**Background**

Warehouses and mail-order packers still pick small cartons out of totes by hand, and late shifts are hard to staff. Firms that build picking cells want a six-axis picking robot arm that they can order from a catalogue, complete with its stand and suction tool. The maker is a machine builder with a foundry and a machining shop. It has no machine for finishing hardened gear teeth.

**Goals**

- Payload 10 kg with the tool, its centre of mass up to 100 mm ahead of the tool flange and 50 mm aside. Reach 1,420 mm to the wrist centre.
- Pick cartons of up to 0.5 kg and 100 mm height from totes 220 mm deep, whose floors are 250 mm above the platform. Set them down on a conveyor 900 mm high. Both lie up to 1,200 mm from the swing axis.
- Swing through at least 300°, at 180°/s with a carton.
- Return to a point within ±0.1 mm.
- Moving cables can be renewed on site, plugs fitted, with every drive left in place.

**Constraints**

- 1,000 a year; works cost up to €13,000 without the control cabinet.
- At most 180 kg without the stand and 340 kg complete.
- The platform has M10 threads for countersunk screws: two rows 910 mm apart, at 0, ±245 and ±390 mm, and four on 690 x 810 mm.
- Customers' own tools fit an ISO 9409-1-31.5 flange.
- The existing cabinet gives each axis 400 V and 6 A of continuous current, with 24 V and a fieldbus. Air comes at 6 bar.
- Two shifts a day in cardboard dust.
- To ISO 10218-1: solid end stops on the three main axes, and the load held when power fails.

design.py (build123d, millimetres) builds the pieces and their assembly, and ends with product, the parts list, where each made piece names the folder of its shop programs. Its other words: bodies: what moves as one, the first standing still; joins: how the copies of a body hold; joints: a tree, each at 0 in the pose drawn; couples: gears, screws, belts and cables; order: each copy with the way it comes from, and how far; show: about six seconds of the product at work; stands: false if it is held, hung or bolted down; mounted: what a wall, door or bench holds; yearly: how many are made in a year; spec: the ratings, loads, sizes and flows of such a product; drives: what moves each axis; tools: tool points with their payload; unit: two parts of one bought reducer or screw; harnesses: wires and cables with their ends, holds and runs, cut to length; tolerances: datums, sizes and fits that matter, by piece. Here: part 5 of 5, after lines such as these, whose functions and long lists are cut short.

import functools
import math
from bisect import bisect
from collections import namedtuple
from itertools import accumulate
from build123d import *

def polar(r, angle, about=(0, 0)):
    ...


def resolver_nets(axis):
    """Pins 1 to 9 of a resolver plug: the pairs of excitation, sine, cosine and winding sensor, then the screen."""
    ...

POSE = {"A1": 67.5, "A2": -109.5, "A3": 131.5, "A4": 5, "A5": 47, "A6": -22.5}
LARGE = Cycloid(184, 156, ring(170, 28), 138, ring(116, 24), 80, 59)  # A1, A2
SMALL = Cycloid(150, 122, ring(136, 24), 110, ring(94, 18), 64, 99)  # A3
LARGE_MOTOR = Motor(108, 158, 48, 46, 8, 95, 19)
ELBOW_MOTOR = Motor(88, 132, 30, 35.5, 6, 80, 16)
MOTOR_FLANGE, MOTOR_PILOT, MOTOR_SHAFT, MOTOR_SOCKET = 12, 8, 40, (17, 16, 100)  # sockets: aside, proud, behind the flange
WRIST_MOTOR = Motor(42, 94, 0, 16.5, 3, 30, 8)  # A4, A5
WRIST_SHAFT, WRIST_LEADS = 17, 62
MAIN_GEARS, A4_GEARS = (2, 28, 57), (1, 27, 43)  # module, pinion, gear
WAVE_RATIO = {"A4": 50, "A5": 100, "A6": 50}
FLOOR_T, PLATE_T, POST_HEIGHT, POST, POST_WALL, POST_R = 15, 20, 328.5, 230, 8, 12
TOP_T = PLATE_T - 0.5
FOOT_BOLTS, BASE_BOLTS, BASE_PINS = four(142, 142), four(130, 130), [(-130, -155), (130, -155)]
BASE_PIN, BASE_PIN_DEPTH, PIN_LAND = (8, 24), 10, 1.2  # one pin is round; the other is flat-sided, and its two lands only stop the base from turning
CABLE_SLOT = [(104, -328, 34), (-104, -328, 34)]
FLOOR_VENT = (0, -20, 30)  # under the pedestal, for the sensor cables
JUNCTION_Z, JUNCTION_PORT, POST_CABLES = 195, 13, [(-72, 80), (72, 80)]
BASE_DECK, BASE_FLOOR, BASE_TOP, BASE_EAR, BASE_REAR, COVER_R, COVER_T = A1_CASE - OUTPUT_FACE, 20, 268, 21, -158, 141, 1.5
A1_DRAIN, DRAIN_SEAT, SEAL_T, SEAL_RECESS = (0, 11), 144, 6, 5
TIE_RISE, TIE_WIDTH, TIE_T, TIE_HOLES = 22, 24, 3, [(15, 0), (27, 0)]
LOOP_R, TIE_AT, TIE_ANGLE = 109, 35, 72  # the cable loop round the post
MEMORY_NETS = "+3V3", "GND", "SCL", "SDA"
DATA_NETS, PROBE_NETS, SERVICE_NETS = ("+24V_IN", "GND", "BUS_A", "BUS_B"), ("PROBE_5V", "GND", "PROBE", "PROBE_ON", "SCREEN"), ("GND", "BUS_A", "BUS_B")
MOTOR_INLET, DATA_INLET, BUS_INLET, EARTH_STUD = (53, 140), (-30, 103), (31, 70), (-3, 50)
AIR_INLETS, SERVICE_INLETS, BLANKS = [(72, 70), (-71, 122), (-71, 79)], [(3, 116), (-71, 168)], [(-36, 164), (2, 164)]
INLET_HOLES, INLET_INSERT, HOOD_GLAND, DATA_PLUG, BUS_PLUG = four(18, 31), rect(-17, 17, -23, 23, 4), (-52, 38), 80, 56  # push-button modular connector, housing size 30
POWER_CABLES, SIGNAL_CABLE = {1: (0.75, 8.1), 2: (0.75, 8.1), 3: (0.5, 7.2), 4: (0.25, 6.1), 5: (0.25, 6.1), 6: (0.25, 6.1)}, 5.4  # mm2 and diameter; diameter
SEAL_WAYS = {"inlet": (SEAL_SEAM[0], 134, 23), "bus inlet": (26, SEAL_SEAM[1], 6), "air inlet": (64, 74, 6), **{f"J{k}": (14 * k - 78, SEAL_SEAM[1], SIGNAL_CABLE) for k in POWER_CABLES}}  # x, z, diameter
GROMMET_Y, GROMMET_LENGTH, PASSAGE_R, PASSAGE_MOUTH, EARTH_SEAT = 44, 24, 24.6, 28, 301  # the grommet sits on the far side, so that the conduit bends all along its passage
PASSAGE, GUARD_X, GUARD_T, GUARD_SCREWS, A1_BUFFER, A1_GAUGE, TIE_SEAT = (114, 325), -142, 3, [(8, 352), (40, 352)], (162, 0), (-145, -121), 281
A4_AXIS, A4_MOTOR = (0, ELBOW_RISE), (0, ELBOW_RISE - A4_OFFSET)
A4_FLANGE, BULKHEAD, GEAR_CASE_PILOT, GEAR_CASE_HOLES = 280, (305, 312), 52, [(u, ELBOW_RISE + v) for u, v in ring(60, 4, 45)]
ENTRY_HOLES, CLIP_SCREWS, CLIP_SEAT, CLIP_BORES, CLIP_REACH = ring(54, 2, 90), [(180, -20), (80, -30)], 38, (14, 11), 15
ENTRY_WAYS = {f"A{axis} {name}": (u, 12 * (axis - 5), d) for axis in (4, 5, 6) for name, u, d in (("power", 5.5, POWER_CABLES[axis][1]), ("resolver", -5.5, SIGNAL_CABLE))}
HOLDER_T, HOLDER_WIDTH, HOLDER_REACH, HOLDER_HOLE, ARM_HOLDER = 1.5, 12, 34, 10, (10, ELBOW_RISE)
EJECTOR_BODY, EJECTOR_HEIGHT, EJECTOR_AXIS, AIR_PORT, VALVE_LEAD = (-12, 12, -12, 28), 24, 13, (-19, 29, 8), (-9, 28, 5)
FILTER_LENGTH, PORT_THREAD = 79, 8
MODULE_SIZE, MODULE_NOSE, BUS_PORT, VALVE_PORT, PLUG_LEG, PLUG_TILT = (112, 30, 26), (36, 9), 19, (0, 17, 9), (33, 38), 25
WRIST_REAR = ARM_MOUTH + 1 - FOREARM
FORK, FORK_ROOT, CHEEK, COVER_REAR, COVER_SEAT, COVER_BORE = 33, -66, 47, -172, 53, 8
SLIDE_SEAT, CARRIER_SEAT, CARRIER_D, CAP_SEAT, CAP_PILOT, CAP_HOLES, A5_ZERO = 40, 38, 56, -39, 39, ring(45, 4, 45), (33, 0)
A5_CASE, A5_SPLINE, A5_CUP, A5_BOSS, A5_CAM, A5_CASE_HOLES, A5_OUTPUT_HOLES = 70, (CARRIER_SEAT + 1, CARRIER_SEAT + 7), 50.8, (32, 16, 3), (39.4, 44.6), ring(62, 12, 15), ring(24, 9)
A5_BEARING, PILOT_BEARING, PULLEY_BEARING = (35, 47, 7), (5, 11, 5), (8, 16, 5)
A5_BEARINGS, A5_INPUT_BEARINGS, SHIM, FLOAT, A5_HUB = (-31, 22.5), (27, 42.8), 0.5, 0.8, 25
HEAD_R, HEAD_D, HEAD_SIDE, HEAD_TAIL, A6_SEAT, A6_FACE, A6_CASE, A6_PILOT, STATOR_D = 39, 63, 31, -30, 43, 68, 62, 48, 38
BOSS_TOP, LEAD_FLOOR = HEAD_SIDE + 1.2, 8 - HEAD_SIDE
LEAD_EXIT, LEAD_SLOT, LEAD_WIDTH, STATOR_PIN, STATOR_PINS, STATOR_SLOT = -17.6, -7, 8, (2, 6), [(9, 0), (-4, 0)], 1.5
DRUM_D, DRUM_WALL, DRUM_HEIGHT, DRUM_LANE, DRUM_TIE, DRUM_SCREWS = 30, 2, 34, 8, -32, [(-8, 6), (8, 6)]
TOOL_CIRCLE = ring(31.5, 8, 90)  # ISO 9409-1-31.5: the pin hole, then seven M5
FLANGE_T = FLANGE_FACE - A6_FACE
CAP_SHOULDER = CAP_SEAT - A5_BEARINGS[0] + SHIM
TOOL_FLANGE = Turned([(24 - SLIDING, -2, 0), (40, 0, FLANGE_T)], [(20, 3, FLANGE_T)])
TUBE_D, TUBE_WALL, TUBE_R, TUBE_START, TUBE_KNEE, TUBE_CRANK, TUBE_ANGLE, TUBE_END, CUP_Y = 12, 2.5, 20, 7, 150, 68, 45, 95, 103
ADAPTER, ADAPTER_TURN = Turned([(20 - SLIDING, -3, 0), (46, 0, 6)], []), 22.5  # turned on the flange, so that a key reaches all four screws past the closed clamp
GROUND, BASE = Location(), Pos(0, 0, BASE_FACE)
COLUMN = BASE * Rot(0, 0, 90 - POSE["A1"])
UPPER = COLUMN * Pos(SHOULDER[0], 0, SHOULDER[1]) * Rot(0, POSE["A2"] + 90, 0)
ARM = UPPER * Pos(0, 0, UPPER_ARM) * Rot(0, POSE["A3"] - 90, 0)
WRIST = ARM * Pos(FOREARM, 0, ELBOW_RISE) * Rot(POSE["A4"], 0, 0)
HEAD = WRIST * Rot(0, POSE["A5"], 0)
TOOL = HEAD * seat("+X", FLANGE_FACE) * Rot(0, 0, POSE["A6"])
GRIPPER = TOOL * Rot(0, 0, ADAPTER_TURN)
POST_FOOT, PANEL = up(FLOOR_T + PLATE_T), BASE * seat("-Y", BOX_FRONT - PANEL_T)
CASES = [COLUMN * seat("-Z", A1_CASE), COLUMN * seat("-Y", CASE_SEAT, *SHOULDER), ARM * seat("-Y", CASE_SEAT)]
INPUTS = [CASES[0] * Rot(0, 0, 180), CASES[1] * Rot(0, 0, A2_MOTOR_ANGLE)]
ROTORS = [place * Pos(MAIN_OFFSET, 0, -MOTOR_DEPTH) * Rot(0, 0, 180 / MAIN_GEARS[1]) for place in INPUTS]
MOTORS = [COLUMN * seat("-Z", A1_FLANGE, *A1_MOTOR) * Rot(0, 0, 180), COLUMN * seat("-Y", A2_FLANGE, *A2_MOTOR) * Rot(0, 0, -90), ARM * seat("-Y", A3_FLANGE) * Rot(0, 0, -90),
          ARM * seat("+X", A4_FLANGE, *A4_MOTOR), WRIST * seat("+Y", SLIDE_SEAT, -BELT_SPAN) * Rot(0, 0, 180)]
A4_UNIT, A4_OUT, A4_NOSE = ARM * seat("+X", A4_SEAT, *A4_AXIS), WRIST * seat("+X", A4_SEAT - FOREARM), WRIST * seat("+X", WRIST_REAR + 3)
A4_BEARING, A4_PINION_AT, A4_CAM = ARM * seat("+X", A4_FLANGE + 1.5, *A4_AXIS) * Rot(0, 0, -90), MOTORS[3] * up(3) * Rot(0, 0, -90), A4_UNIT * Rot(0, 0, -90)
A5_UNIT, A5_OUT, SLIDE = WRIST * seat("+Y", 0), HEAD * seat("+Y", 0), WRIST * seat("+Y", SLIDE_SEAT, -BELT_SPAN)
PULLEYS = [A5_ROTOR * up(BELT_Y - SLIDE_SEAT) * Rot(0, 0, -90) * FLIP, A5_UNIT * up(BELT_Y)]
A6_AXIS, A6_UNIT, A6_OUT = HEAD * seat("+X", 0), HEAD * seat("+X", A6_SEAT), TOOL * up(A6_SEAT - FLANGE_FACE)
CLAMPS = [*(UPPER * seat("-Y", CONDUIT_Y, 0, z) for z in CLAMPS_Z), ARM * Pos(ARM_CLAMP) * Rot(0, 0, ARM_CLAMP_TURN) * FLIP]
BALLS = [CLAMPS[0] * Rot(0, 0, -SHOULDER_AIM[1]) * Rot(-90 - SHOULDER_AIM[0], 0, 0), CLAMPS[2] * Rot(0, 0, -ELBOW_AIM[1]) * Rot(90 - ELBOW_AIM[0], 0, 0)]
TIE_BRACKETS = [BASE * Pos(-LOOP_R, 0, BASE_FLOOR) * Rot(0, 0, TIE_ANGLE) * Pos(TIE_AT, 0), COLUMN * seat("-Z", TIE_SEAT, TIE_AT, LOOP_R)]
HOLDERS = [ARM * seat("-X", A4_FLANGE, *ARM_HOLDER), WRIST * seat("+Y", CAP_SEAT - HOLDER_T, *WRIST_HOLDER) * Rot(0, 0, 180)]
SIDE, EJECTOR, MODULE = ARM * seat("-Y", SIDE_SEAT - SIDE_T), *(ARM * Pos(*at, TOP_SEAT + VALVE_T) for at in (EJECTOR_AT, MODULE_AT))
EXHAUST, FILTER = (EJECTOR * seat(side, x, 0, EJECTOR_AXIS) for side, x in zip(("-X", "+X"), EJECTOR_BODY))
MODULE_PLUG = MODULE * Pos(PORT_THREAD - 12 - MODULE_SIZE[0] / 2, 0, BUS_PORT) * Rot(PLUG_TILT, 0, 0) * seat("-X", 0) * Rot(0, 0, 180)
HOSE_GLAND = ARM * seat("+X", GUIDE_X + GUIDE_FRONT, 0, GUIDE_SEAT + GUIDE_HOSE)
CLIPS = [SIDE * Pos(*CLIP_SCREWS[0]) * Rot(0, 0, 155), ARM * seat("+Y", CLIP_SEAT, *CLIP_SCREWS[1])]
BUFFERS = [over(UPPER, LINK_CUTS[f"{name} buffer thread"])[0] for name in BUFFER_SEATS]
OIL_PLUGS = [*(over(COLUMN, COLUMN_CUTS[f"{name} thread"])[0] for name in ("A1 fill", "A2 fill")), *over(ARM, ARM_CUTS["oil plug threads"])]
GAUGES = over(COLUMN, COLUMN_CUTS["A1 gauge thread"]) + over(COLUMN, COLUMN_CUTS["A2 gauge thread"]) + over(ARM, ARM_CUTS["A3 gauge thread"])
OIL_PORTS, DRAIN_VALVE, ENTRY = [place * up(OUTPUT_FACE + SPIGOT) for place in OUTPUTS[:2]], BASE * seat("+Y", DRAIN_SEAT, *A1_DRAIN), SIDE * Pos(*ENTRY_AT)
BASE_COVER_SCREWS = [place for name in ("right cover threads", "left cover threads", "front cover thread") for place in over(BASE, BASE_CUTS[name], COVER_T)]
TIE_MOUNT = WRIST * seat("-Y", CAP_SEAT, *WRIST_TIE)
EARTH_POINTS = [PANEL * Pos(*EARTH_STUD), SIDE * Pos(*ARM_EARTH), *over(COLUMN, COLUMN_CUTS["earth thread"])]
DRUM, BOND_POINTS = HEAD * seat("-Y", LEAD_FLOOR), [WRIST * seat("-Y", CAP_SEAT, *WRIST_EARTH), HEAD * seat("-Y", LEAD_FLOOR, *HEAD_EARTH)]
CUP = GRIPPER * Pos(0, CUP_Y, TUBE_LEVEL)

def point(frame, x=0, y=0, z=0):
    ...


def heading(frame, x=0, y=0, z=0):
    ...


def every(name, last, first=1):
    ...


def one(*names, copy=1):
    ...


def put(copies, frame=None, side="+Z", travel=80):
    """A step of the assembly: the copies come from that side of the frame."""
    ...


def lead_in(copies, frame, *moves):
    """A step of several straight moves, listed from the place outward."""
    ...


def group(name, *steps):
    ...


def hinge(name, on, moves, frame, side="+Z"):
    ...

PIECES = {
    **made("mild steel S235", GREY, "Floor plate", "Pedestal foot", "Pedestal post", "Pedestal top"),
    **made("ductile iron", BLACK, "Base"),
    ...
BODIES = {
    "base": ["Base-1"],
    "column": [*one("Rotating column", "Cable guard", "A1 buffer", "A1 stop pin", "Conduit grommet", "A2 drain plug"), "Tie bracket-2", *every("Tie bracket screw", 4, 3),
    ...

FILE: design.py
# Lip seals are sold 0.3 oversize, and clinch nuts and the tube ring bite in; all are drawn as fitted
JOINS = [
    ["Pedestal post-1", "Pedestal foot-1", "weld"], ["Pedestal top-1", "Pedestal post-1", "weld"],  # MAG fillet welds all round
    ["Brush strip-1", "Base cover-1", "clamp"], ["Conduit ball-1", "Clamp cap-1", "clamp"], ["Conduit ball-2", "Clamp cap-3", "clamp"],
    *([copy, "Pedestal top-1", "press"] for copy in one("Base pin", "Diamond pin")),
    *([f"Cable grommet-{k}", "Pedestal post-1", "press"] for k in (1, 2)),
    *([f"Main lip seal-{k}", f"Main reducer case-{k}", "press"] for k in (1, 2)),
    *([f"Motor lip seal-{k}", f"Main motor-{k}", "press"] for k in (1, 2)),
    ["A5 bearing inner-2", "Swing head-1", "press"], ["A5 bearing outer-2", "Bearing carrier-1", "press"], ["A6 bearing inner-2", "Rotor shaft-1", "glue"],
    *([f"Side plate nut-{k}", "Side plate-1", "press"] for k in (1, 2)),
    *([f"Stator pin-{k}", "Swing head-1", "press"] for k in (1, 2)),
    *([copy, "Connector panel-1", "press"] for copy in ["Earth nut-1", *every("Inlet nut", 4)]),
    *([*one(a, b), "press"] for a, b in (
        ("Conduit grommet", "Rotating column"), ("A3 lip seal", "A3 reducer case"), ("A3 input seal", "Arm housing"), ("A4 lip seal", "Arm housing"),
        ("A1 stop pin", "Rotating column"), ("A1 buffer", "A1 stop pin"), ("A4 bearing inner", "A4 gear shaft"), ("Cable tube", "A4 reducer output"), ("Tube ring", "Cable tube"),
        ("Wrist pin", "Wrist body"), ("Sealing cap", "Wrist body"), ("Tension pin", "Wrist body"), ("A5 bearing outer", "Swing head"), ("A6 bearing outer", "Swing head"),
        ("A5 wave generator", "A5 input shaft"), ("Pilot bearing inner", "A5 input shaft"), ("Pulley bearing inner", "A5 input shaft"),
        ("Support cap", "Wrist body"), ("Bearing carrier", "Wrist body"),
        ("A6 brake hub", "Rotor shaft"), ("Flange pin", "Tool flange"))),
    *([*one(a, b), "glue"] for a, b in (  # bonded with retaining compound
        ("A6 stator", "Swing head"), ("A6 resolver stator", "Swing head"), ("A6 rotor", "Rotor shaft"), ("A6 resolver rotor", "Rotor shaft"))),
]


def main_drive(k):
    """The reducer and the motor of A1 or A2, each made ready on the bench."""
    case, motor = CASES[k - 1], MOTORS[k - 1]
    return [
        group(f"A{k} reducer", put(one("Main reducer case", "Main reducer output", "Main reducer input", copy=k)), put(f"Main lip seal-{k}", case),
              *(put(f"{name}-{k}", case, "-Z") for name in ("Main reducer O-ring", "Input gear", "Gear washer", "Gear screw, thread lock"))),
        group(f"A{k} motor", put(one("Main motor", "Main rotor", copy=k)), *(put(f"{name}-{k}", motor) for name in ("Motor lip seal", "Main motor O-ring", "Pinion", "Pinion washer", "Pinion screw"))),
    ]


# Every screw without a lock washer or lock nut goes in with thread lock, though only some names say so
# The chambers of A1 to A3 get their oil before the plugs go in, and the wrist gears and the cable loop their grease; neither is drawn
ORDER = [
    group("pedestal", put("Pedestal foot-1"), put("Pedestal post-1", GROUND), put("Pedestal top-1", GROUND)),
    *main_drive(1), *main_drive(2),
    group("base", put("Base-1"), put("Tie bracket-1", BASE, travel=280), put(every("Tie bracket screw", 2), BASE, travel=280), put("Stop block-1", BASE, "-Y"),
          put(["Stop block screw-1", *every("Ledge screw", 2)], BASE)),
    group("turntable", put("Rotating column-1"), put("@A1 reducer", CASES[0], travel=100), put(every("Main case screw", 28), CASES[0]),
          put("Tie bracket-2", CASES[0]), put(every("Tie bracket screw", 4, 3), CASES[0]),
          put("@base", CASES[0], travel=100), put(every("A1 output screw", 24), CASES[0], travel=260), put("Drain nipple-1", CASES[0], travel=260), put("Drain valve-1", DRAIN_VALVE)),
    put("Floor plate-1"), put("@pedestal", GROUND), put(every("Pedestal washer", 4), GROUND), put(every("Pedestal bolt", 4), GROUND), put(one("Base pin", "Diamond pin"), GROUND),
    put("Lifting ring-1", GROUND, "-X"), lead_in(["Lifting ring nut-1"], GROUND, (60, 0, 0), (0, 0, 280)),
    put("Junction box-1", PANEL), put(every("Junction box screw", 2) + every("Cable grommet", 2), PANEL),
    put("@turntable", BASE), *(lead_in(every(name, last, last - 1), BASE, (0, 0, 55), (s * 120, 0, 0)) for name in ("Base washer", "Base bolt") for last, s in ((2, 1), (4, -1))),
    put(every("Earth washer", 2), PANEL), put(every("Earth bolt", 2), PANEL),
    put("@A2 reducer", CASES[1], travel=120), put(every("Main case screw", 56, 29), CASES[1]), put("Output plug-1", CASES[1]), put("Conduit grommet-1", COLUMN, "+Y"),
    put("@A2 motor", MOTORS[1], "-Z", 100), put(every("Main motor screw", 8, 5), MOTORS[1], "-Z", 220),
    put("@A1 motor", MOTORS[0], "-Z", 100), put(every("Main motor screw", 4), MOTORS[0], "-Z", 220),
    put("A2 drain plug-1", CASES[1]), *(put(f"Oil plug-{k}", OIL_PLUGS[k - 1]) for k in (2, 1)), *(put(f"Zero gauge-{k}", GAUGES[k - 1]) for k in (1, 2)),
    group("link arm", put("Link arm-1"), *(put(copy, place) for copy, place in zip(every("Stop buffer", 2) + every("A3 stop buffer", 2), BUFFERS))),
    put("@link arm", CASES[1]), put("A2 washer ring-1", CASES[1]), put(every("A2 output screw", 24), CASES[1]),
    group("A3 reducer", put(one("A3 reducer case", "A3 reducer output", "A3 reducer input")), put("A3 lip seal-1", CASES[2]), put("A3 reducer O-ring-1", CASES[2], "-Z")),
    group("A3 motor", put(one("A3 motor", "A3 rotor")), put("A3 motor O-ring-1", MOTORS[2])),
    group("A4 motor", put(one("Wrist motor", "Wrist rotor")), put("A4 pinion-1", MOTORS[3]), put("Pinion set screw-1", A4_PINION_AT, "+X"), put("A4 gear case-1", MOTORS[3]),
          put(every("Wrist motor screw", 4), MOTORS[3], "-Z", 110), put("Wire holder-1", HOLDERS[0]), put("Holder screw-1", HOLDERS[0])),
    group("A4 gear shaft", put("A4 gear shaft-1"), put("A4 key-1", A4_BEARING, "+X"), put(one("A4 bearing inner", "A4 bearing outer"), A4_UNIT, "-Z")),
    group("A4 reducer", put(one("A4 reducer case", "A4 reducer output", "A4 wave generator")), put("@A4 gear shaft", A4_UNIT, "-Z"), put("Hub set screw-1", A4_CAM, "+X"),
          put("Cable tube-1", A4_UNIT, "-Z", 130), put("Tube ring-1", A4_UNIT)),
    group("wrist body", put("Wrist body-1"), put("Wrist pin-1", WRIST, "-X"), put("Tension pin-1", A5_UNIT)),
    group("A6 rotor", put("Rotor shaft-1"), put("A6 rotor-1", A6_AXIS), put("A6 resolver rotor-1", A6_AXIS, "-Z"), put("A6 brake hub-1", A6_AXIS, "-Z")),
    group("tool flange", put("Tool flange-1"), put("Flange pin-1", TOOL)),
    # a stepped sleeve presses the carrier and its bearing's inner ring home together, against an anvil that reaches the head through the other cheek
    group("bearing carrier", put("Bearing carrier-1"), put(one("A5 bearing inner", "A5 bearing outer", copy=2), A5_UNIT, "-Z")),
    group("head", put("Swing head-1"), put(one("A5 bearing inner", "A5 bearing outer"), HEAD, "-Y"),
          put(every("Stator pin", 2), HEAD, "-Y"), put(one("A6 bearing inner", "A6 bearing outer"), A6_AXIS), put("Bearing retainer-1", A6_AXIS), put(every("Retainer screw", 3), A6_AXIS),
          put("A6 stator-1", A6_AXIS, "-Z"), put("@A6 rotor", A6_AXIS, "-Z", 100), put("A6 resolver stator-1", A6_AXIS, "-Z"),
          put("A6 wave generator-1", A6_AXIS), put("Rotor washer-1", A6_AXIS), put("Rotor screw-1", A6_AXIS),
          put(one("A6 brake", "A6 brake disc"), A6_AXIS, "-Z"), put(one("A6 bearing inner", "A6 bearing outer", copy=2), A6_AXIS, "-Z"), put("Preload washer-1", A6_AXIS, "-Z"), put("End cap-1", A6_AXIS, "-Z"),
          put(every("End cap screw", 4) + every("Brake screw", 2), A6_AXIS, "-Z"), put(one("A6 reducer case", "A6 reducer output"), A6_AXIS),
          put(every("A6 case screw", 8), A6_AXIS), put("@tool flange", TOOL), put(every("Flange screw", 5), TOOL)),
    group("A5 lid", put("A5 lid-1"), put(one("Pulley bearing inner", "Pulley bearing outer"), A5_UNIT), put("Lid ring-1", A5_UNIT)),
    group("A5 input", put("A5 input shaft-1"), put("A5 wave generator-1", A5_UNIT), put("@A5 lid", A5_UNIT), put("Pulley spacer-1", A5_UNIT), put("A5 key-1", A5_UNIT, "+X"),
          put(one("Pilot bearing inner", "Pilot bearing outer"), A5_UNIT, "-Z")),
    group("support cap", put("Support cap-1"), put("A5 shim-1", A5_UNIT)),
    group("A5 motor", put(one("Wrist motor", "Wrist rotor", copy=2)), put("Motor slide-1", SLIDE), put(every("Wrist motor screw", 8, 5), SLIDE, "-Z", 110),
          put("Tension screw-1", SLIDE, "-X", 18), put("Tension lock nut-1", SLIDE, "+X"), put("Pulley-1", SLIDE), put("Pulley set screw-1", PULLEYS[0], "+X")),
    # the forearm, with all three wrist axes, is built and run on the bench; it is exchanged at the A3 screws and the plugs behind the side plate
    group("forearm", put("Arm housing-1"), put("A3 input seal-1", CASES[2]), put("@A3 reducer", CASES[2], travel=100), put(every("A3 case screw", 24), CASES[2]),
          put("@A3 motor", ARM, "+Y"), put(every("A3 motor screw", 4), ARM, "+Y", 180), put([*every("Oil plug", 4, 3), "Zero gauge-3"], ARM, "+Y", 180),
          lead_in(["@A4 motor"], ARM, (-36, 0, 0), (0, 0, 5), (0, -110, 0)), put(every("Gear case screw", 4), A4_UNIT),
          put("@A4 reducer", A4_UNIT, travel=130), put(every("A4 case screw", 12), A4_UNIT), put("A4 lip seal-1", A4_UNIT), put("A4 zero gauge-1", ARM, "+Y"),
          put("@wrist body", A4_UNIT), put(every("A4 output washer", 8), A4_UNIT, travel=360), put(every("A4 output screw", 8), A4_UNIT, travel=360), put("Sealing cap-1", A4_UNIT, travel=130),
          put("@head", A4_UNIT, travel=120), put("@bearing carrier", A5_UNIT), put("@support cap", WRIST, "-Y"), put(every("Support cap screw", 4), WRIST, "-Y"),
          put("A5 reducer output-1", A5_UNIT), put(every("A5 output screw", 9), A5_UNIT), put("A5 reducer case-1", A5_UNIT), put("@A5 input", A5_UNIT), put(every("A5 case screw", 12), A5_UNIT),
          put(["Wire holder-2", "Tie mount-1", "Lead drum-1", *every("Wrist earth washer", 2)], WRIST, "-Y"), put(every("Holder screw", 3, 2) + every("Drum screw", 2) + every("Wrist earth screw", 2), WRIST, "-Y"),
          put("@A5 motor", SLIDE, travel=130), put(every("Slide washer", 2), SLIDE), put(every("Slide screw", 2), SLIDE), put("Pulley-2", SLIDE), put("Pulley set screw-2", PULLEYS[1], "+X"),
          {"put": ["Toothed belt-1"], "in_place": "wound"},  # endless: slipped over the pulleys with the slide slack, then set to 180 Hz and locked
          put("Belt gasket-1", WRIST, "+Y"), put("Belt cover-1", WRIST, "+Y"), put(every("Cover lock washer", 9), WRIST, "+Y"), put(every("Belt cover screw", 9), WRIST, "+Y"),
          put("Wiring gasket-1", WRIST, "-Y"), put("Wiring cover-1", WRIST, "-Y"), put(every("Cover lock washer", 15, 10), WRIST, "-Y"), put([*every("Wiring cover screw", 6), "Zero hole plug-1"], WRIST, "-Y")),
    put("@forearm", ARM, "+Y"), put("A3 washer ring-1", CASES[2]), put(every("A3 output screw", 18), CASES[2]),
    put(one("Valve plate", "Hose guide"), ARM), put(every("Valve plate screw, thread lock", 2) + every("Guide screw", 2), ARM), put(one("Vacuum ejector", "IO module"), ARM),
    put(every("Ejector screw", 2) + every("Module screw", 2), ARM), put("Silencer-1", EXHAUST), put("Vacuum filter-1", FILTER, travel=30), put("Hose union-1", FILTER, travel=30),
    put("Hose gland-1", HOSE_GLAND, travel=30), put("Module plug-1", MODULE_PLUG, travel=30),
    put("Cable seal-1", PANEL), put(every("Clamp plate", 2), CLAMPS[0]), put(every("Clamp saddle", 2), CLAMPS[0]), put("Conduit ball-1", CLAMPS[0]), put("Cable seal tongue-1", PANEL),
    put("Connector housing-1", PANEL), put(every("Housing screw", 4), PANEL), put("Housing top screw-1", BASE, travel=40), put(one("Resolver board", "Memory board"), PANEL), put(every("Board screw", 6), PANEL),
    group("side plate", put("Side plate-1"), put(every("Side plate nut", 2), SIDE, "-Z")),
    put("Side gasket-1", SIDE), put("@side plate", SIDE), put(every("Side plate screw, thread lock", 3), SIDE), put("Cable entry-1", SIDE), put(every("Entry screw", 2), SIDE),
    put("Conduit bracket-1", SIDE), put(every("Bracket screw", 2), SIDE, travel=120),
    *(put(f"{name}-{k}", EARTH_POINTS[k - 1], travel=100) for k in (2, 3) for name in ("Earth lock washer", "Earth screw")),
    *(put(copy, CLAMPS[2], travel=40) for copy in ("Clamp saddle-3", "Conduit ball-2", "Clamp cap-3")), put(every("Arm clamp screw", 2), CLAMPS[2], travel=60),
    put(every("Clamp cap", 2), CLAMPS[0]), put(every("Clamp screw", 4), CLAMPS[0]),
    put("Large cable clip-1", SIDE, "+X", 60), put("Clip screw-1", SIDE, travel=120), put("Small cable clip-1", CLIPS[1]), put("Clip screw-2", CLIPS[1]),
    group("panel", put("Connector panel-1"), put(["Earth nut-1", *every("Inlet nut", 4)], PANEL, "-Z"),
          put([*one("Motor inlet", "Data socket", "Air union", "Blanking plug", "Wide blanking plug"), *every("Service socket", 2), *every("Spare union", 2)], PANEL),
          put(every("Inlet screw", 4) + every("Union cap", 2) + one("Probe socket cap", "Service socket cap"), PANEL), put(every("Large lock nut", 3) + every("Small lock nut", 5), PANEL, "-Z")),
    put("Panel gasket-1", PANEL), put(one("Bus socket", "Inlet insert"), PANEL), put("@panel", PANEL), put("Large lock nut-4", PANEL), put(every("Panel screw", 4) + every("Insert screw", 2), PANEL),
    put("Cable guard-1", COLUMN, "-X"), put(every("Guard screw", 2), COLUMN, "-X"),
    group("base cover", put("Base cover-1"), put("Brush strip-1", BASE)),
    put("@base cover", BASE, "+Y", 200), *(put(f"Base cover screw-{k + 1}", place) for k, place in enumerate(BASE_COVER_SCREWS)),
    put("A1 stop pin-1", CASES[0]), put("A1 buffer-1", CASES[0]),
    put("Tool adapter-1", TOOL), put(every("Adapter screw", 4), TOOL), put("Cranked tube-1", TOOL), put("Tube clamp-1", GRIPPER, "-X"), put(every("Tube clamp screw", 2), GRIPPER, "-X"),
    put("Cup holder-1", GRIPPER, "+Y"), put("Holder set screw-1", TOOL), put("Spring plunger-1", TOOL, "-Z", 90), put("Suction cup-1", TOOL),
    put("Earth lock washer-1", PANEL), put("Earth screw-1", PANEL), put(one("Motor plug", "Data plug", "Bus plug"), PANEL),
]

# ================================================================ wiring
# The cabinet holds the fuses, the six drive stages, the brake outputs and the two-channel circuit of stop buttons and cell guards, which takes the torque off and lets the brakes close.
# Rails: motor phases, 400 V from the drive stages, 5 A at A1 and A2, 2.5 A at A3, 0.6 A at A4 and A5, 0.4 A at A6; brakes 24 V, 2.5 A in all; both through the motor cable.
# Resolver board: 24 V, 0.1 A through the data cable; it makes 5 V for the excitation and 3.3 V for itself and the memory board.
# Resolvers and winding sensors: J1 to J6 of the resolver board. Ejector valve and vacuum switch: the I/O module, 24 V, 0.3 A through the fieldbus cable.
# Mastering probe: 5 V, 0.05 A from J9 through the middle service socket. The other service socket taps the board's RS-485 line at J10.
# The screens of the motor cables are clamped to the earth bar of the inlet's insert and to the earth at each motor plug; those of the resolver cables run on pin 9 to the board's earthed screw.
POWER_COLOURS = "brown", "black", "grey", "green-yellow", "red", "blue"
SIGNAL_COLOURS = "white", "brown", "green", "yellow", "grey", "pink", "blue", "red", "black"
MOTOR_AMPS = {1: (5, 0.7), 2: (5, 0.7), 3: (2.5, 0.5), 4: (0.6, 0.2), 5: (0.6, 0.2), 6: (0.4, 0.2)}  # phase, brake
CONDUIT, LABELLED = "conduit 26", "labelled and cut to length"
PAIR = "2x0.05 screened twisted pair, PTFE robot cable 600 V"
BUNDLE = 15  # from a tie bracket to the middle of the cable set


def end(copy, by, frame, at, out, **words):
    turned = {key: heading(frame, *words.pop(key)) for key in ("row", "exit") if key in words}
    return {**({"on": copy} if copy else {}), "by": by, "at": point(frame, *at), "out": heading(frame, *out), **turned, **words}


def hold(frame, at, along, **words):
    return {**words, "at": point(frame, *at), "along": heading(frame, *along)}


def via(frame, *points):
    return [point(frame, *p) for p in points]


def power_cores(axis, first, second):
    """Phases, earth and brake of one motor, between these pins."""
    phase, brake = MOTOR_AMPS[axis]
    nets = f"U{axis}", f"V{axis}", f"W{axis}", "PE", f"BRAKE{axis}+", f"BRAKE{axis}-"
    return [[net, str(a), str(b), colour, amps] for net, a, b, colour, amps in zip(nets, first, second, POWER_COLOURS, (phase, phase, phase, 0, brake, brake))]


def inlet_pins(axis):
    """The phases are on the inlet's 500 V module, pins 1 to 20; the brakes on its other, 21 to 32; the earths on its bar."""
    return 3 * axis - 2, 3 * axis - 1, 3 * axis, 32 + axis, 19 + 2 * axis, 20 + 2 * axis


def plug_pins(axis):
    """In a wrist axis's two-row plug, empty cavities part the phases from the brake."""
    return range(1, 7) if axis < 4 else (1, 2, axis + 1, axis + 2, axis, 2 * axis)


def signal_cores(axis):
    return [[net, str(k), str(k), colour, 0.05] for k, (net, colour) in enumerate(zip(resolver_nets(axis), SIGNAL_COLOURS), 1)]


def motor_plugs(axis, copy, motor, toward):
    aside, proud, behind = MOTOR_SOCKET
    return {f"A{axis} {name}": end(copy, plug, MOTORS[axis - 1], (s * aside, motor.size / 2 + proud, -behind), (0, 1, 0), exit=toward, keyed=LABELLED)
            for name, plug, s in (("power", "M23 6" if motor is LARGE_MOTOR else "M17 6", -1), ("resolver", "M17 9", 1))}


def inline_plugs(place, axes, side, mates, **words):
    """One side of the plug pairs in the arm or the wrist; each axis has its own numbers of poles, so that no plug fits another's mate."""
    frame, plugs = {"arm": ARM, "wrist": WRIST}[place], {}
    for axis in axes:
        *mouths, out = PLUG_PAIRS[place, axis]
        for kind, plug, at in zip(("power", "resolver"), (f"Micro-Fit 2x{axis}", f"DF11 2x{axis + 1}"), mouths):
            name = f"A{axis} {kind} {place}"
            plugs[name] = end(None, plug, frame, at, [side * c for c in out], row=(0, 0, 1), body=place, mates=f"{mates}.{name}", **words)
    return plugs


def earth_lug(k, out):
    """The lug lies between lock washer and screw head; no gap is drawn for it"""
    return end(f"Earth screw-{k}", "ring M5", EARTH_POINTS[k - 1], (0, 0, 0), out, row=(0, 0, 1))


def single(name, kind, d, first, second, *route, holds=None, **words):
    """A harness of one cable or hose."""
    return {"name": name, "ends": {"a": first, "b": second}, "holds": holds or {}, "runs": [["a", *route, "b"]], "cables": [{"kind": kind, "d": d, "from": "a", "to": "b", **words}]}


def panel_lead(name, copy, inlet, ref, nets, colours, length, slack, pitch=3):
    """The lead from a socket of the panel to the resolver board."""
    return {"name": name, "after": "Board screw-1", "runs": [["socket", length, point(BASE, *slack), "board"]],
            "ends": {"socket": end(copy, "solder", PANEL, (*inlet, -9), (0, 0, -1), row=(1, 0, 0), pitch=pitch), "board": {"board": "Resolver board-1", "ref": ref, "keyed": LABELLED}},
            "wires": [[net, f"socket.{k}", f"board.{k}", f"AWG26 {colour}", 0.1] for k, (net, colour) in enumerate(zip(nets, colours), 1)]}


def into_floor(x):
    return end(None, "open", GROUND, (x, CABLE_SLOT[0][1], 6), (0.35, 0.1, 1))


LOWER_RUN, UPPER_RUN = BASE_FLOOR + TIE_RISE + BUNDLE, TIE_SEAT - TIE_RISE - BUNDLE
A1_LOOP = [(*polar(LOOP_R, angle), z) for angle, z in ((140, LOWER_RUN), (100, LOWER_RUN), (55, LOWER_RUN), (18, LOWER_RUN + 27), (3, (LOWER_RUN + UPPER_RUN) / 2), (18, UPPER_RUN - 27), (55, UPPER_RUN), (85, UPPER_RUN))]
INLET_CONTACTS = [(5.8 * (k % 5 - 2), 18 - 5.8 * (k // 5)) for k in range(20)] + [(4.8 * (k % 6 - 2.5), -8 - 4.8 * (k // 6)) for k in range(12)] + [(3.6 * (k - 3.5), -19) for k in range(8)]
# mouths of the power and the resolver pair, and the way toward the base
PLUG_PAIRS = {**{("arm", axis): ((150, 12 * axis - 70, 34), (150, 12 * axis - 70, 14), (1, 0, 0)) for axis in (4, 5, 6)},
              ("wrist", 5): ((-186, 16, 22), (-186, 16, 5), (1, 0, 0)), ("wrist", 6): ((-82.5, -16, 11), (-82.5, -16, -9), (0, 1, 0))}
SEAL_POINTS = {name: (x, BASE_REAR + SEAL_RECESS / 2, z) for name, (x, z, _) in SEAL_WAYS.items()}
CABLE_SET = {
    "name": "Cable set", "after": "Clamp saddle-2",
    "ends": {
        "inlet": end("Inlet insert-1", "screw", PANEL, (*MOTOR_INLET, -12), (0, 0, -1),
                     pins={str(k + 1): point(PANEL, MOTOR_INLET[0] + u, MOTOR_INLET[1] + v, -12) for k, (u, v) in enumerate(INLET_CONTACTS)}),
        "bus inlet": end("Bus socket-1", "mould", PANEL, (*BUS_INLET, -9), (0, 0, -1)),
        "air inlet": end("Air union-1", "fitting", PANEL, (*AIR_INLETS[0], -9), (0, 0, -1)),
        **{f"J{axis}": {"board": "Resolver board-1", "ref": f"J{axis}", "keyed": LABELLED, "after": "Board screw-1"} for axis in MOTOR_AMPS},
        **motor_plugs(1, "Main motor-1", LARGE_MOTOR, (0, 0, 1)), **motor_plugs(2, "Main motor-2", LARGE_MOTOR, (1, 0, 0.8)), **motor_plugs(3, "A3 motor-1", ELBOW_MOTOR, (1, 0, 0.6)),
        **inline_plugs("arm", [4], 1, "A4 leads"), **inline_plugs("arm", [5, 6], 1, "Wrist set"),
        "arm earth": earth_lug(2, (1, 0, 0)), "column earth": earth_lug(3, (-1, 0, 0)),
        "module": end("IO module-1", "M12 4", MODULE_PLUG, (0, -PLUG_LEG[1], PLUG_LEG[0]), (0, -1, 0), drawn="Module plug-1"),
        "ejector": end("Vacuum ejector-1", "fitting", EJECTOR, AIR_PORT, (0, 1, 0)),
    },
    "holds": {
        **{f"J{axis} seal": hold(BASE, SEAL_POINTS[f"J{axis}"], (0, 1, -0.5), by="Cable seal-1", after="Cable seal tongue-1") for axis in MOTOR_AMPS},
        "gather": hold(BASE, (-88, -66, LOWER_RUN + 8), (-0.6, 0.8, -0.2)),
        "base tie": hold(TIE_BRACKETS[0], (-TIE_AT, 0, TIE_RISE + BUNDLE), (1, 0, 0), tie="Tie bracket-1"),
        "column tie": hold(TIE_BRACKETS[1], (-TIE_AT, 0, TIE_RISE + BUNDLE), (-1, 0, -0.12), tie="Tie bracket-2"),
        "deck": hold(COLUMN, (-56, 101, 301), (0.1, 0.05, 1)),
        "grommet": hold(COLUMN, (PASSAGE[0], GROMMET_Y, PASSAGE[1]), (0, -1, 0), by="Conduit grommet-1"),
        **{f"clamp {2 * k - 1}": hold(ball, (0, 0, 0), (0, 0, 1), by=f"Conduit ball-{k}") for k, ball in enumerate(BALLS, 1)},
        **{f"clip {k}": hold(clip, (CLIP_REACH, 0, CLIP_BORES[k - 1] / 2 + 1.5), (0, 3 - 2 * k, 0), by=name) for k, (clip, name) in enumerate(zip(CLIPS, one("Large cable clip", "Small cable clip")), 1)},
        "elbow": hold(ARM, (135, 0, -112), (-0.2, 1, 0)),
        **{f"{name} entry": hold(ENTRY, (u, v, 3), (0, 0, -1), by="Cable entry-1") for name, (u, v, _) in ENTRY_WAYS.items()},
    },
    "runs": [
        {"via": ["inlet", 245, point(BASE, *SEAL_POINTS["inlet"]), "gather"], "cover": "tape"},  # the inlets' cables slide through the seal as the panel goes home
        *([name, length, point(BASE, *SEAL_POINTS[name]), "gather"] for name, length in (("bus inlet", 212), ("air inlet", 248))),
        *([f"J{axis}", 56, f"J{axis} seal", 95 + 8 * axis, "gather"] for axis in MOTOR_AMPS),
        {"via": ["gather", 74, "base tie"], "cover": "braid"},
        {"via": ["base tie", 735, *via(BASE, *A1_LOOP), "column tie"], "cover": "braid"},
        {"via": ["column tie", 94, point(COLUMN, -42, 104, 260), "deck"], "cover": "braid"},
        ["deck", 166, "A1 power"], ["deck", 175, "A1 resolver"], ["deck", 105, point(COLUMN, -52, 122, 324), "column earth"],
        *(["deck", length, *via(COLUMN, (-20, 135, 338), (70, 150, 322), (150, 115, 325)), f"A2 {name}"] for name, length in (("power", 375), ("resolver", 350))),
        {"via": ["deck", 235, *via(COLUMN, (-5, 114, 338), (60, 116, 330), (104, 90, 325)), "grommet"], "cover": "braid"},
        {"via": ["grommet", 490, *via(COLUMN, (118, -28, 320), (130, -112, 321), (140, -184, 365), (138, -209, 446)), "clamp 1"], "cover": CONDUIT},
        {"via": ["clamp 1", 932, point(UPPER, 0, -150, 270), *via(CLAMPS[1], (0, -20, 0), (0, 15, 0)),
                 *via(ARM, (70, -200, -47), (75, -255, 43), (143, -290, 113), (237, -255, 119), (254, -195, 87)), "clamp 3"], "cover": CONDUIT},
        *(["clamp 3", outside, f"{name} entry", inside, f"{name} arm"] for name, outside, inside in zip(ENTRY_WAYS, (88, 85, 83, 83, 83, 82), (70, 61, 76, 73, 87, 90))),
        ["clamp 3", 90, "arm earth"],
        ["clamp 3", 106, point(ARM, 178, -85, 23), "clip 1", 154, point(ARM, 135, -50, -95), "elbow"],
        ["elbow", 182, "A3 power"], ["elbow", 162, "A3 resolver"],
        ["elbow", 130, point(ARM, 112, 45, -90), "clip 2"],
        ["clip 2", 190, *via(ARM, (70, 52, 40), (20, 55, 54)), "module"],
        ["clip 2", 215, *via(ARM, (80, 56, 45), (25, 55, 82)), "ejector"],
    ],
    "wires": [["PE", f"inlet.{pin}", f"{link} earth.1", "2.5 mm2 green-yellow flex"] for pin, link in ((39, "column"), (40, "arm"))],
    "cables": [
        *({"kind": f"6x{size} screened robot cable 600 V", "d": d, "from": "inlet", "to": f"A{axis} power" + " arm" * (axis > 3), "cores": power_cores(axis, inlet_pins(axis), plug_pins(axis))}
          for axis, (size, d) in POWER_CABLES.items()),
        *({"kind": "4x2x0.14 screened robot cable 600 V", "d": SIGNAL_CABLE, "from": f"J{axis}", "to": f"A{axis} resolver" + " arm" * (axis > 3), "cores": signal_cores(axis)} for axis in MOTOR_AMPS),
        {"kind": "violet fieldbus robot cable", "d": 6, "from": "bus inlet", "to": "module", "amps": 0.3},
        {"kind": "blue PU hose 6x4", "d": 6, "from": "air inlet", "to": "ejector"},
    ],
}


def power_wires(axis, first, second):
    return [[net, a, b, f"AWG24 600 V {colour} PTFE flex", amps] for net, a, b, colour, amps in power_cores(axis, [f"{first}.{pin}" for pin in plug_pins(axis)], second)]


def signal_pairs(axis, first, targets, drain):
    """Four screened pairs to (end, first pin); a solder sleeve joins their screens to the drain of the first, which ends insulated in the motor."""
    *cores, (screen, last, _, *bare) = signal_cores(axis)
    return [{"kind": PAIR, "d": 2, "from": first, "to": target,
             "cores": [[net, a, str(pin + n), *rest] for n, (net, a, _, *rest) in enumerate(cores[2 * k:2 * k + 2])] + [[screen, last, str(drain), *bare]] * (k == 0)}
            for k, (target, pin) in enumerate(targets)]


def motor_leads(axis, place, mates, after, runs):
    """The leads that a wrist motor comes with."""
    outlet = end(f"Wrist motor-{axis - 3}", "lead", MOTORS[axis - 1], (6, WRIST_MOTOR.size / 2 + 3, -WRIST_LEADS), (1, 0, 0), row=(0, 0, 1), pitch=0.8)
    return {"name": f"A{axis} leads", "after": after, "ends": {**inline_plugs(place, [axis], -1, mates), "motor": outlet}, **runs,
            "wires": power_wires(axis, f"A{axis} power {place}", [f"motor.{pin}" for pin in range(1, 7)]),
            "cables": signal_pairs(axis, f"A{axis} resolver {place}", [("motor", pin) for pin in (7, 9, 11, 13)], 15)}


THROUGH_A4 = point(ARM, A4_FLANGE, *A4_AXIS), point(WRIST, WRIST_REAR + 5)
WRIST_SET = {  # threaded through A4 with bare contacts, which get their housings in the arm
    "name": "Wrist set", "after": "Holder screw-3",
    "ends": {**inline_plugs("arm", [5, 6], -1, "Cable set", fitted_in_place=True), **inline_plugs("wrist", [5], 1, "A5 leads"), **inline_plugs("wrist", [6], 1, "A6 leads")},
    "holds": {"split": hold(ARM, (140, 24, 24), (1, 0, 0)),
              "arm tie": hold(HOLDERS[0], (-4.8, 0, HOLDER_REACH - 6), (0, 0, -1), tie="Wire holder-1"),
              "wrist tie": hold(HOLDERS[1], (HOLDER_T / 2, HOLDER_WIDTH / 2 + 4.5, HOLDER_REACH - 6), (-1, 0.1, 0), tie="Wire holder-2")},
    "runs": [*([f"{name} arm", 90, point(ARM, 108, 6, 24), "split"] for name in ENTRY_WAYS if "A4" not in name),
             {"via": ["split", 116, "arm tie"], "cover": "sleeve"}, ["arm tie", 285, *THROUGH_A4, "wrist tie"],
             *(["wrist tie", 100, point(WRIST, -122, 3, 30), f"A5 {kind} wrist"] for kind in ("power", "resolver")),
             *(["wrist tie", 125, *via(WRIST, (-112, 10, 29), (-88, 22, 24)), f"A6 {kind} wrist"] for kind in ("power", "resolver"))],
    "wires": [wire for axis in (5, 6) for wire in power_wires(axis, f"A{axis} power arm", [f"A{axis} power wrist.{pin}" for pin in plug_pins(axis)])],
    "cables": [pair for axis in (5, 6) for pair in signal_pairs(axis, f"A{axis} resolver arm", [(f"A{axis} resolver wrist", pin) for pin in (1, 3, 5, 7)], 9)],
}
COIL_R, COIL_LANES = DRUM_D / 2 + 3.4, (-47.2, LEAD_FLOOR - DRUM_HEIGHT + 3.2)
A5_COIL = [(*polar(r, angle, (x, 0)), y) for x, r, angle, y in ((0, 20, 90, COIL_LANES[0]), (0, 20, 45, COIL_LANES[0]), (0, 20, 0, COIL_LANES[0]), (0, 20, -45, COIL_LANES[0]), (0, 20, -90, COIL_LANES[0]),
                                                                (-32, 20, -100, -48.5), (-32, 20, -140, -50), (-32, 20, -180, -52), (-32, 20, -220, COIL_LANES[1]), (-32, 20, -260, COIL_LANES[1]),
                                                                (0, COIL_R, 80, COIL_LANES[1]), (0, COIL_R, 40, COIL_LANES[1]), (0, COIL_R, 0, COIL_LANES[1]), (0, COIL_R, -35, COIL_LANES[1]))]
A6_LEADS = {  # from the fork's tie the leads lie half round the drum, swing out in a free loop and wind on to the drum's outer lane; the earth passes through a lug on fork and head
    "name": "A6 leads", "after": "Holder screw-3",
    "ends": {**inline_plugs("wrist", [6], -1, "Wrist set", fitted_in_place=True),
             **{name: end(copy, "lead", HEAD, (x, LEAD_EXIT, LEAD_SLOT), (0, -1, 0), row=(0, 0, 1), pitch=1)
                for name, copy, x in (("stator", "A6 stator-1", 7.5), ("resolver", "A6 resolver stator-1", 0), ("brake", "A6 brake-1", -8))},
             "wrist earth": end("Wrist earth screw-1", "ring M3", BOND_POINTS[0], (0, 0, 0), (0, 1, 0), row=(0, 0, 1)),
             "head earth": end("Wrist earth screw-2", "ring M3", BOND_POINTS[1], (0, 0, 0), (0, -1, 0), row=(0, 0, 1))},
    "holds": {"fork tie": hold(TIE_MOUNT, (-9, 0, 8.2), (1, 0, 0), tie="Tie mount-1"),
              "head tie": hold(DRUM * Rot(0, 0, DRUM_TIE), (COIL_R, 0, LEAD_FLOOR - COIL_LANES[1]), (0, -1, 0), tie="Lead drum-1"),
              "split": hold(DRUM, (-4, 4, 19), (0.3, 0.3, -1))},
    "runs": [["A6 power wrist", 50, "fork tie"], ["A6 resolver wrist", 65, "fork tie"], ["wrist earth", 40, "fork tie"],
             {"via": ["fork tie", 305, *via(WRIST, *((x, y, z) for x, z, y in A5_COIL)), "head tie"], "cover": "braid"},
             ["head tie", 40, point(DRUM, 3, -14, 30), "split"], ["split", 32, "stator"], ["split", 29, "resolver"], ["split", 29, "brake"], ["split", 25, "head earth"]],
    "wires": [*power_wires(6, "A6 power wrist", ["stator.1", "stator.2", "stator.3", "wrist earth.1", "brake.1", "brake.2"]),
              *(["PE", *ends, "AWG24 600 V green-yellow PTFE flex"] for ends in (("wrist earth.1", "head earth.1"), ("head earth.1", "stator.4")))],
    "cables": signal_pairs(6, "A6 resolver wrist", [("resolver", 1), ("resolver", 3), ("resolver", 5), ("stator", 5)], 7),
}
HARNESSES = [
    CABLE_SET, WRIST_SET, A6_LEADS,
    motor_leads(4, "arm", "Cable set", "Toothed belt-1", {"holds": {"split": hold(ARM, (145, 26, 6), (1, 0, 0))},
                "runs": [*([f"A4 {kind} arm", 118, point(ARM, 102, 0, 12), "split"] for kind in ("power", "resolver")), ["split", 90, point(ARM, 200, 28, 9), "motor"]]}),
    motor_leads(5, "wrist", "Wrist set", "Toothed belt-1", {"holds": {"split": hold(WRIST, (-185, -22, 16), (1, 0, 0.2))},
                "runs": [*([f"A5 {kind} wrist", 92, point(WRIST, -222, -3, 15), "split"] for kind in ("power", "resolver")), ["split", 70, "motor"]]}),
    single("Oil drain hose", "clear PU hose 8x6", 8, end("Drain nipple-1", "fitting", OIL_PORTS[0], (0, 0, 18), (0, 0, 1)), end("Drain valve-1", "fitting", DRAIN_VALVE, (0, 0, -18), (0, 0, -1)),
           295, *via(BASE, (0, 0, 70), (0, 62, A1_DRAIN[1]))) | {"after": "Drain nipple-1"},
    panel_lead("Data lead", "Data socket-1", DATA_INLET, "J7", DATA_NETS, ("red", "black", "green", "yellow"), 110, (-20, -195, 140)),
    panel_lead("Probe lead", "Service socket-1", SERVICE_INLETS[0], "J9", PROBE_NETS, ("red", "black", "white", "grey", "brown"), 100, (22, -197, 135), 2),
    panel_lead("Service lead", "Service socket-2", SERVICE_INLETS[1], "J10", SERVICE_NETS, ("black", "green", "yellow"), 105, (-45, -197, 150)),
    {"name": "Memory lead", "after": "Board screw-1", "runs": [["a", 55, "b"]],
     "ends": {"a": {"board": "Resolver board-1", "ref": "J8", "keyed": LABELLED}, "b": {"board": "Memory board-1", "ref": "J1"}},
     "wires": [[net, f"a.{k}", f"b.{k}", f"AWG28 {colour}", 0.01] for k, (net, colour) in enumerate(zip(MEMORY_NETS, ("red", "black", "white", "blue")), 1)]},
    single("Valve cable", "4x0.14 cable", 3.5, end("Vacuum ejector-1", "lead", EJECTOR, VALVE_LEAD, (0, 1, 0)), end("IO module-1", "M8 4", MODULE, VALVE_PORT, (0, 1, 0), exit=(-1, 0, 0)), 100, amps=0.1),

    single("Vacuum hose", "clear PU hose 6x4", 6, end("Hose union-1", "fitting", FILTER, (0, 0, FILTER_LENGTH + 11), (0, 0, 1)), end("Spring plunger-1", "fitting", CUP, (0, -18, -32), (0, -1, 0)),
           109, point(HOSE_GLAND, 0, 0, -38), "guide",  # one free loop hangs behind the forearm, long enough for the whole range of the wrist
           786, *via(ARM, (305, 18, 72), (360, 52, 38), (402, 90, -15), (432, 120, -80), (465, 135, -150), (520, 122, -202), (587, 90, -203), (640, 56, -158), (689, 32, -105)),
           "tube", 67, "crank", 120, point(GRIPPER, 0, 40, 150),
           holds={"guide": hold(HOSE_GLAND, (0, 0, 12), (0, 0, 1), by="Hose gland-1"),
                  "tube": hold(GRIPPER, (*polar(TUBE_D / 2 + 3, 20), 46), (-0.35, 1, 0.55), tie="Cranked tube-1"),
                  "crank": hold(GRIPPER, (*polar(TUBE_D / 2 + 3, 65), 105), (-0.1, 0.1, 1), tie="Cranked tube-1")}),
    single("Motor cable", "38x0.75 screened motor cable 600 V", 18, end("Inlet insert-1", "heavy-duty", PANEL, (MOTOR_INLET[0], MOTOR_INLET[1] + HOOD_GLAND[0], HOOD_GLAND[1]), (0, -1, 0), drawn="Motor plug-1", amps=10),
           into_floor(-58), 495, amps=5),
    single("Data cable", "4x0.25 screened cable", 11, end("Data socket-1", "M23 6", PANEL, (*DATA_INLET, 12 + DATA_PLUG), (0, 0, 1), drawn="Data plug-1"), into_floor(-90), 555, point(BASE, -15, -390, 0), amps=0.1),
    single("Bus cable", "fieldbus cable", 9, end("Bus socket-1", "M17 8", PANEL, (*BUS_INLET, 12 + BUS_PLUG), (0, 0, 1), drawn="Bus plug-1"), into_floor(-75), 515, point(BASE, 30, -355, -30), amps=0.3),
    single("Air line", "blue PU hose 8x6", 8, end("Air union-1", "fitting", PANEL, (*AIR_INLETS[0], 26), (0, 0, 1)), into_floor(-38), 510, point(BASE, 66, -310, -30)),
    {"name": "Earth lead", "ends": {"a": earth_lug(1, (0, -1, 0)), "b": into_floor(-103)}, "runs": [["a", 450, "b"]],
     "wires": [["PE", "a.1", "b.1", "6 mm2 green-yellow flex"]]},
    *(single(f"Sensor cable {k}", "3x0.75 cable", 7,
             end("Junction box-1", "screw", POST_FOOT, (math.copysign(JUNCTION_PORT, x), -POST / 2 - 24, JUNCTION_Z - 78), (0, 0, -1), row=(1, 0, 0), pitch=2.2),
             end(None, "open", GROUND, (math.copysign(8, x), FLOOR_VENT[1], 2), (0, 0, 1)), 160, point(POST_FOOT, 0.6 * x, -POST / 2 - 45, z - 25), "wall", 185,
             holds={"wall": hold(POST_FOOT, (x, (POST_WALL - POST) / 2, z), (0, 1, 0), by=f"Cable grommet-{k}")},
             cores=[[net, str(pin), str(pin), colour, 0.1] for pin, (net, colour) in enumerate((("CELL_24V", "brown"), ("CELL_0V", "blue"), (f"TOTE{k}", "black")), 1)])
      for k, (x, z) in enumerate(POST_CABLES, 1)),
]


def coaxial(zone, *seats):
    """Tolerances of round seats about one axis; each is a point on its skin and its band."""
    return {"general": "ISO 2768-fH", "features": [{"at": at, "size": band, "position": zone} for *at, band in seats]}


product = {
    "name": "Six-axis picking robot arm",
    "yearly": 1000,
    "pieces": PIECES,
    "bodies": BODIES,
    "joins": JOINS,
    "joints": [
        hinge("A1", "base", "column", CASES[0]), hinge("A2", "column", "link arm", CASES[1], "-Z"), hinge("A3", "link arm", "arm", CASES[2], "-Z"),
        hinge("A4", "arm", "wrist", A4_UNIT), hinge("A5", "wrist", "head", WRIST, "+Y"), hinge("A6", "head", "tool", A6_UNIT),
        *(hinge(f"A{k} input", "column", f"A{k} input", INPUTS[k - 1]) for k in (1, 2)),
        *(hinge(f"A{k} rotor", "column", f"A{k} rotor", ROTORS[k - 1]) for k in (1, 2)),
        hinge("A3 rotor", "arm", "A3 rotor", MOTORS[2]), hinge("A4 input", "arm", "A4 input", A4_UNIT), hinge("A4 rotor", "arm", "A4 rotor", MOTORS[3]),
        hinge("A5 input", "wrist", "A5 input", A5_UNIT), hinge("A5 rotor", "wrist", "A5 rotor", MOTORS[4]), hinge("A6 rotor", "head", "A6 rotor", A6_AXIS),
    ],
    "couples": [
        *({"follows": f"A{k} input", "drive": f"A{k}", "ratio": LARGE.ratio, "between": one("Main reducer input", "Main reducer output", copy=k), "unit": True} for k in (1, 2)),
        *({"follows": f"A{k} rotor", "drive": f"A{k} input", "ratio": -MAIN_GEARS[2] / MAIN_GEARS[1], "between": one("Pinion", "Input gear", copy=k)} for k in (1, 2)),
        {"follows": "A3 rotor", "drive": "A3", "ratio": -SMALL.ratio, "between": one("A3 reducer input", "A3 reducer output"), "unit": True},
        *({"follows": follower, "drive": axis, "ratio": -WAVE_RATIO[axis], "between": one(f"{axis} wave generator", f"{axis} reducer output"), "unit": True}
          for axis, follower in (("A4", "A4 input"), ("A5", "A5 input"), ("A6", "A6 rotor"))),
        {"follows": "A4 rotor", "drive": "A4 input", "ratio": -A4_GEARS[2] / A4_GEARS[1], "between": one("A4 pinion", "A4 gear shaft")},
        {"follows": "A5 rotor", "drive": "A5 input", "between": every("Pulley", 2), "belt": "Toothed belt-1"},
    ],
    "drives": [{"joint": axis, "by": by, "rated": rated, "peak": peak, "speed": speed, "brake": True} for axis, by, rated, peak, speed in (
        ("A1", one("Main motor", "Main rotor"), 560, 1000, 220), ("A2", one("Main motor", "Main rotor", copy=2), 560, 1000, 210), ("A3", one("A3 motor", "A3 rotor"), 200, 400, 270),
        ("A4", one("Wrist motor", "Wrist rotor"), 24, 50, 381), ("A5", one("Wrist motor", "Wrist rotor", copy=2), 28, 55, 311), ("A6", one("A6 stator", "A6 rotor"), 11, 23, 492))],
    "tools": [{"on": "Tool flange-1", "at": point(TOOL), "payload_kg": 10}],
    "harnesses": HARNESSES,
    "order": ORDER,
    "show": [
        {"move": {"A1": -135, "A2": 5, "A3": -10, "A4": -5, "A5": 26, "A6": 90}, "seconds": 1.4},
        {"move": {"A1": -135, "A2": 42, "A3": -12, "A4": 20, "A5": -9, "A6": 180}, "seconds": 0.9},
        {"move": {"A1": -135, "A2": 8, "A3": -25, "A4": -5, "A5": 38, "A6": 90}, "seconds": 0.8},
        {"move": {"A1": 68, "A2": 18, "A3": -30, "A4": -45, "A5": 33, "A6": -180}, "seconds": 1.7},
        {"move": {"A1": 68, "A2": 33, "A3": -23, "A4": -5, "A5": 11, "A6": -90}, "seconds": 0.7},
        {"move": {axis: 0 for axis in POSE}, "seconds": 1},
    ],
    "tolerances": {
        "Tool flange": {"general": "ISO 2768-mK", "datums": [[16, 0, 0], [TOOL_FLANGE.outside[0][0] / 2, 0, -1]],  # ISO 9409-1: pin hole and bore H7, outside h8
                        "features": [{"at": [*TOOL_CIRCLE[0], FLANGE_T / 2], "size": "H7", "position": 0.03}, {"at": [TOOL_FLANGE.inside[0][0] / 2, 0, FLANGE_T - 3], "size": "H7", "position": 0.03},
                                     {"at": [TOOL_FLANGE.outside[1][0] / 2, 0, FLANGE_T / 2], "size": "h8"}, {"at": [TOOL_FLANGE.outside[0][0] / 2, 0, -1], "size": [-0.008, 0.013]}]},
        "Tool adapter": {"general": "ISO 2768-mK", "features": [{"at": [ADAPTER.outside[0][0] / 2, 0, -1.5], "size": [-0.008, 0.013]}]},  # both spigots g7
        # the lands of the diamond pin take 0.13 of error in the pitch of the pin holes
        "Base": {"general": "ISO 2768-mK", "features": [{"at": [*pin, BASE_PIN_DEPTH / 2], "size": "H8", "position": 0.05} for pin in BASE_PINS]},
        "Pedestal top": {"general": "ISO 2768-mK", "features": [{"at": [*pin, TOP_T / 2], "size": "H7", "position": 0.08} for pin in BASE_PINS]},
        # the seats that centre the A5 gear set and its two bearings
        "Swing head": coaxial(0.025, (A5_BEARING[1] / 2, A5_BEARINGS[0] + 3, 0, "js6"), (A5_BEARING[0] / 2, A5_BEARINGS[1] + 3, 0, [-0.015, 0.01]), (A5_BOSS[1] / 2, HEAD_SIDE + 0.5, 0, [-0.015, 0.01])),
        "Wrist body": coaxial(0.02, (0, CARRIER_SEAT + 4, A5_CASE / 2, "js6"), (0, FORK + 2, CARRIER_D / 2, "js6"), (0, -FORK - 3, CAP_PILOT / 2, "js6")),
        "Bearing carrier": coaxial(0.01, (A5_BEARING[1] / 2, 0, A5_BEARINGS[1] + 3, "js5"), (CARRIER_D / 2, 0, FORK + 2, "js5")),
        "A5 input shaft": coaxial(0.01, (A5_HUB / 2, 0, A5_CAM[0] + 1, "js6")),
        "Support cap": coaxial(0.01, (A5_BEARING[0] / 2, 0, CAP_SHOULDER - 3, "js5"), (CAP_PILOT / 2, 0, CAP_SHOULDER / 2, "js5")),
    },
    "mounted": ["Floor plate-1"],
    "stands": False,
    "spec": {"grams": 299000},  # the robot's 160 kg, and an estimated 46 kg of pedestal and 93 kg of floor plate
}
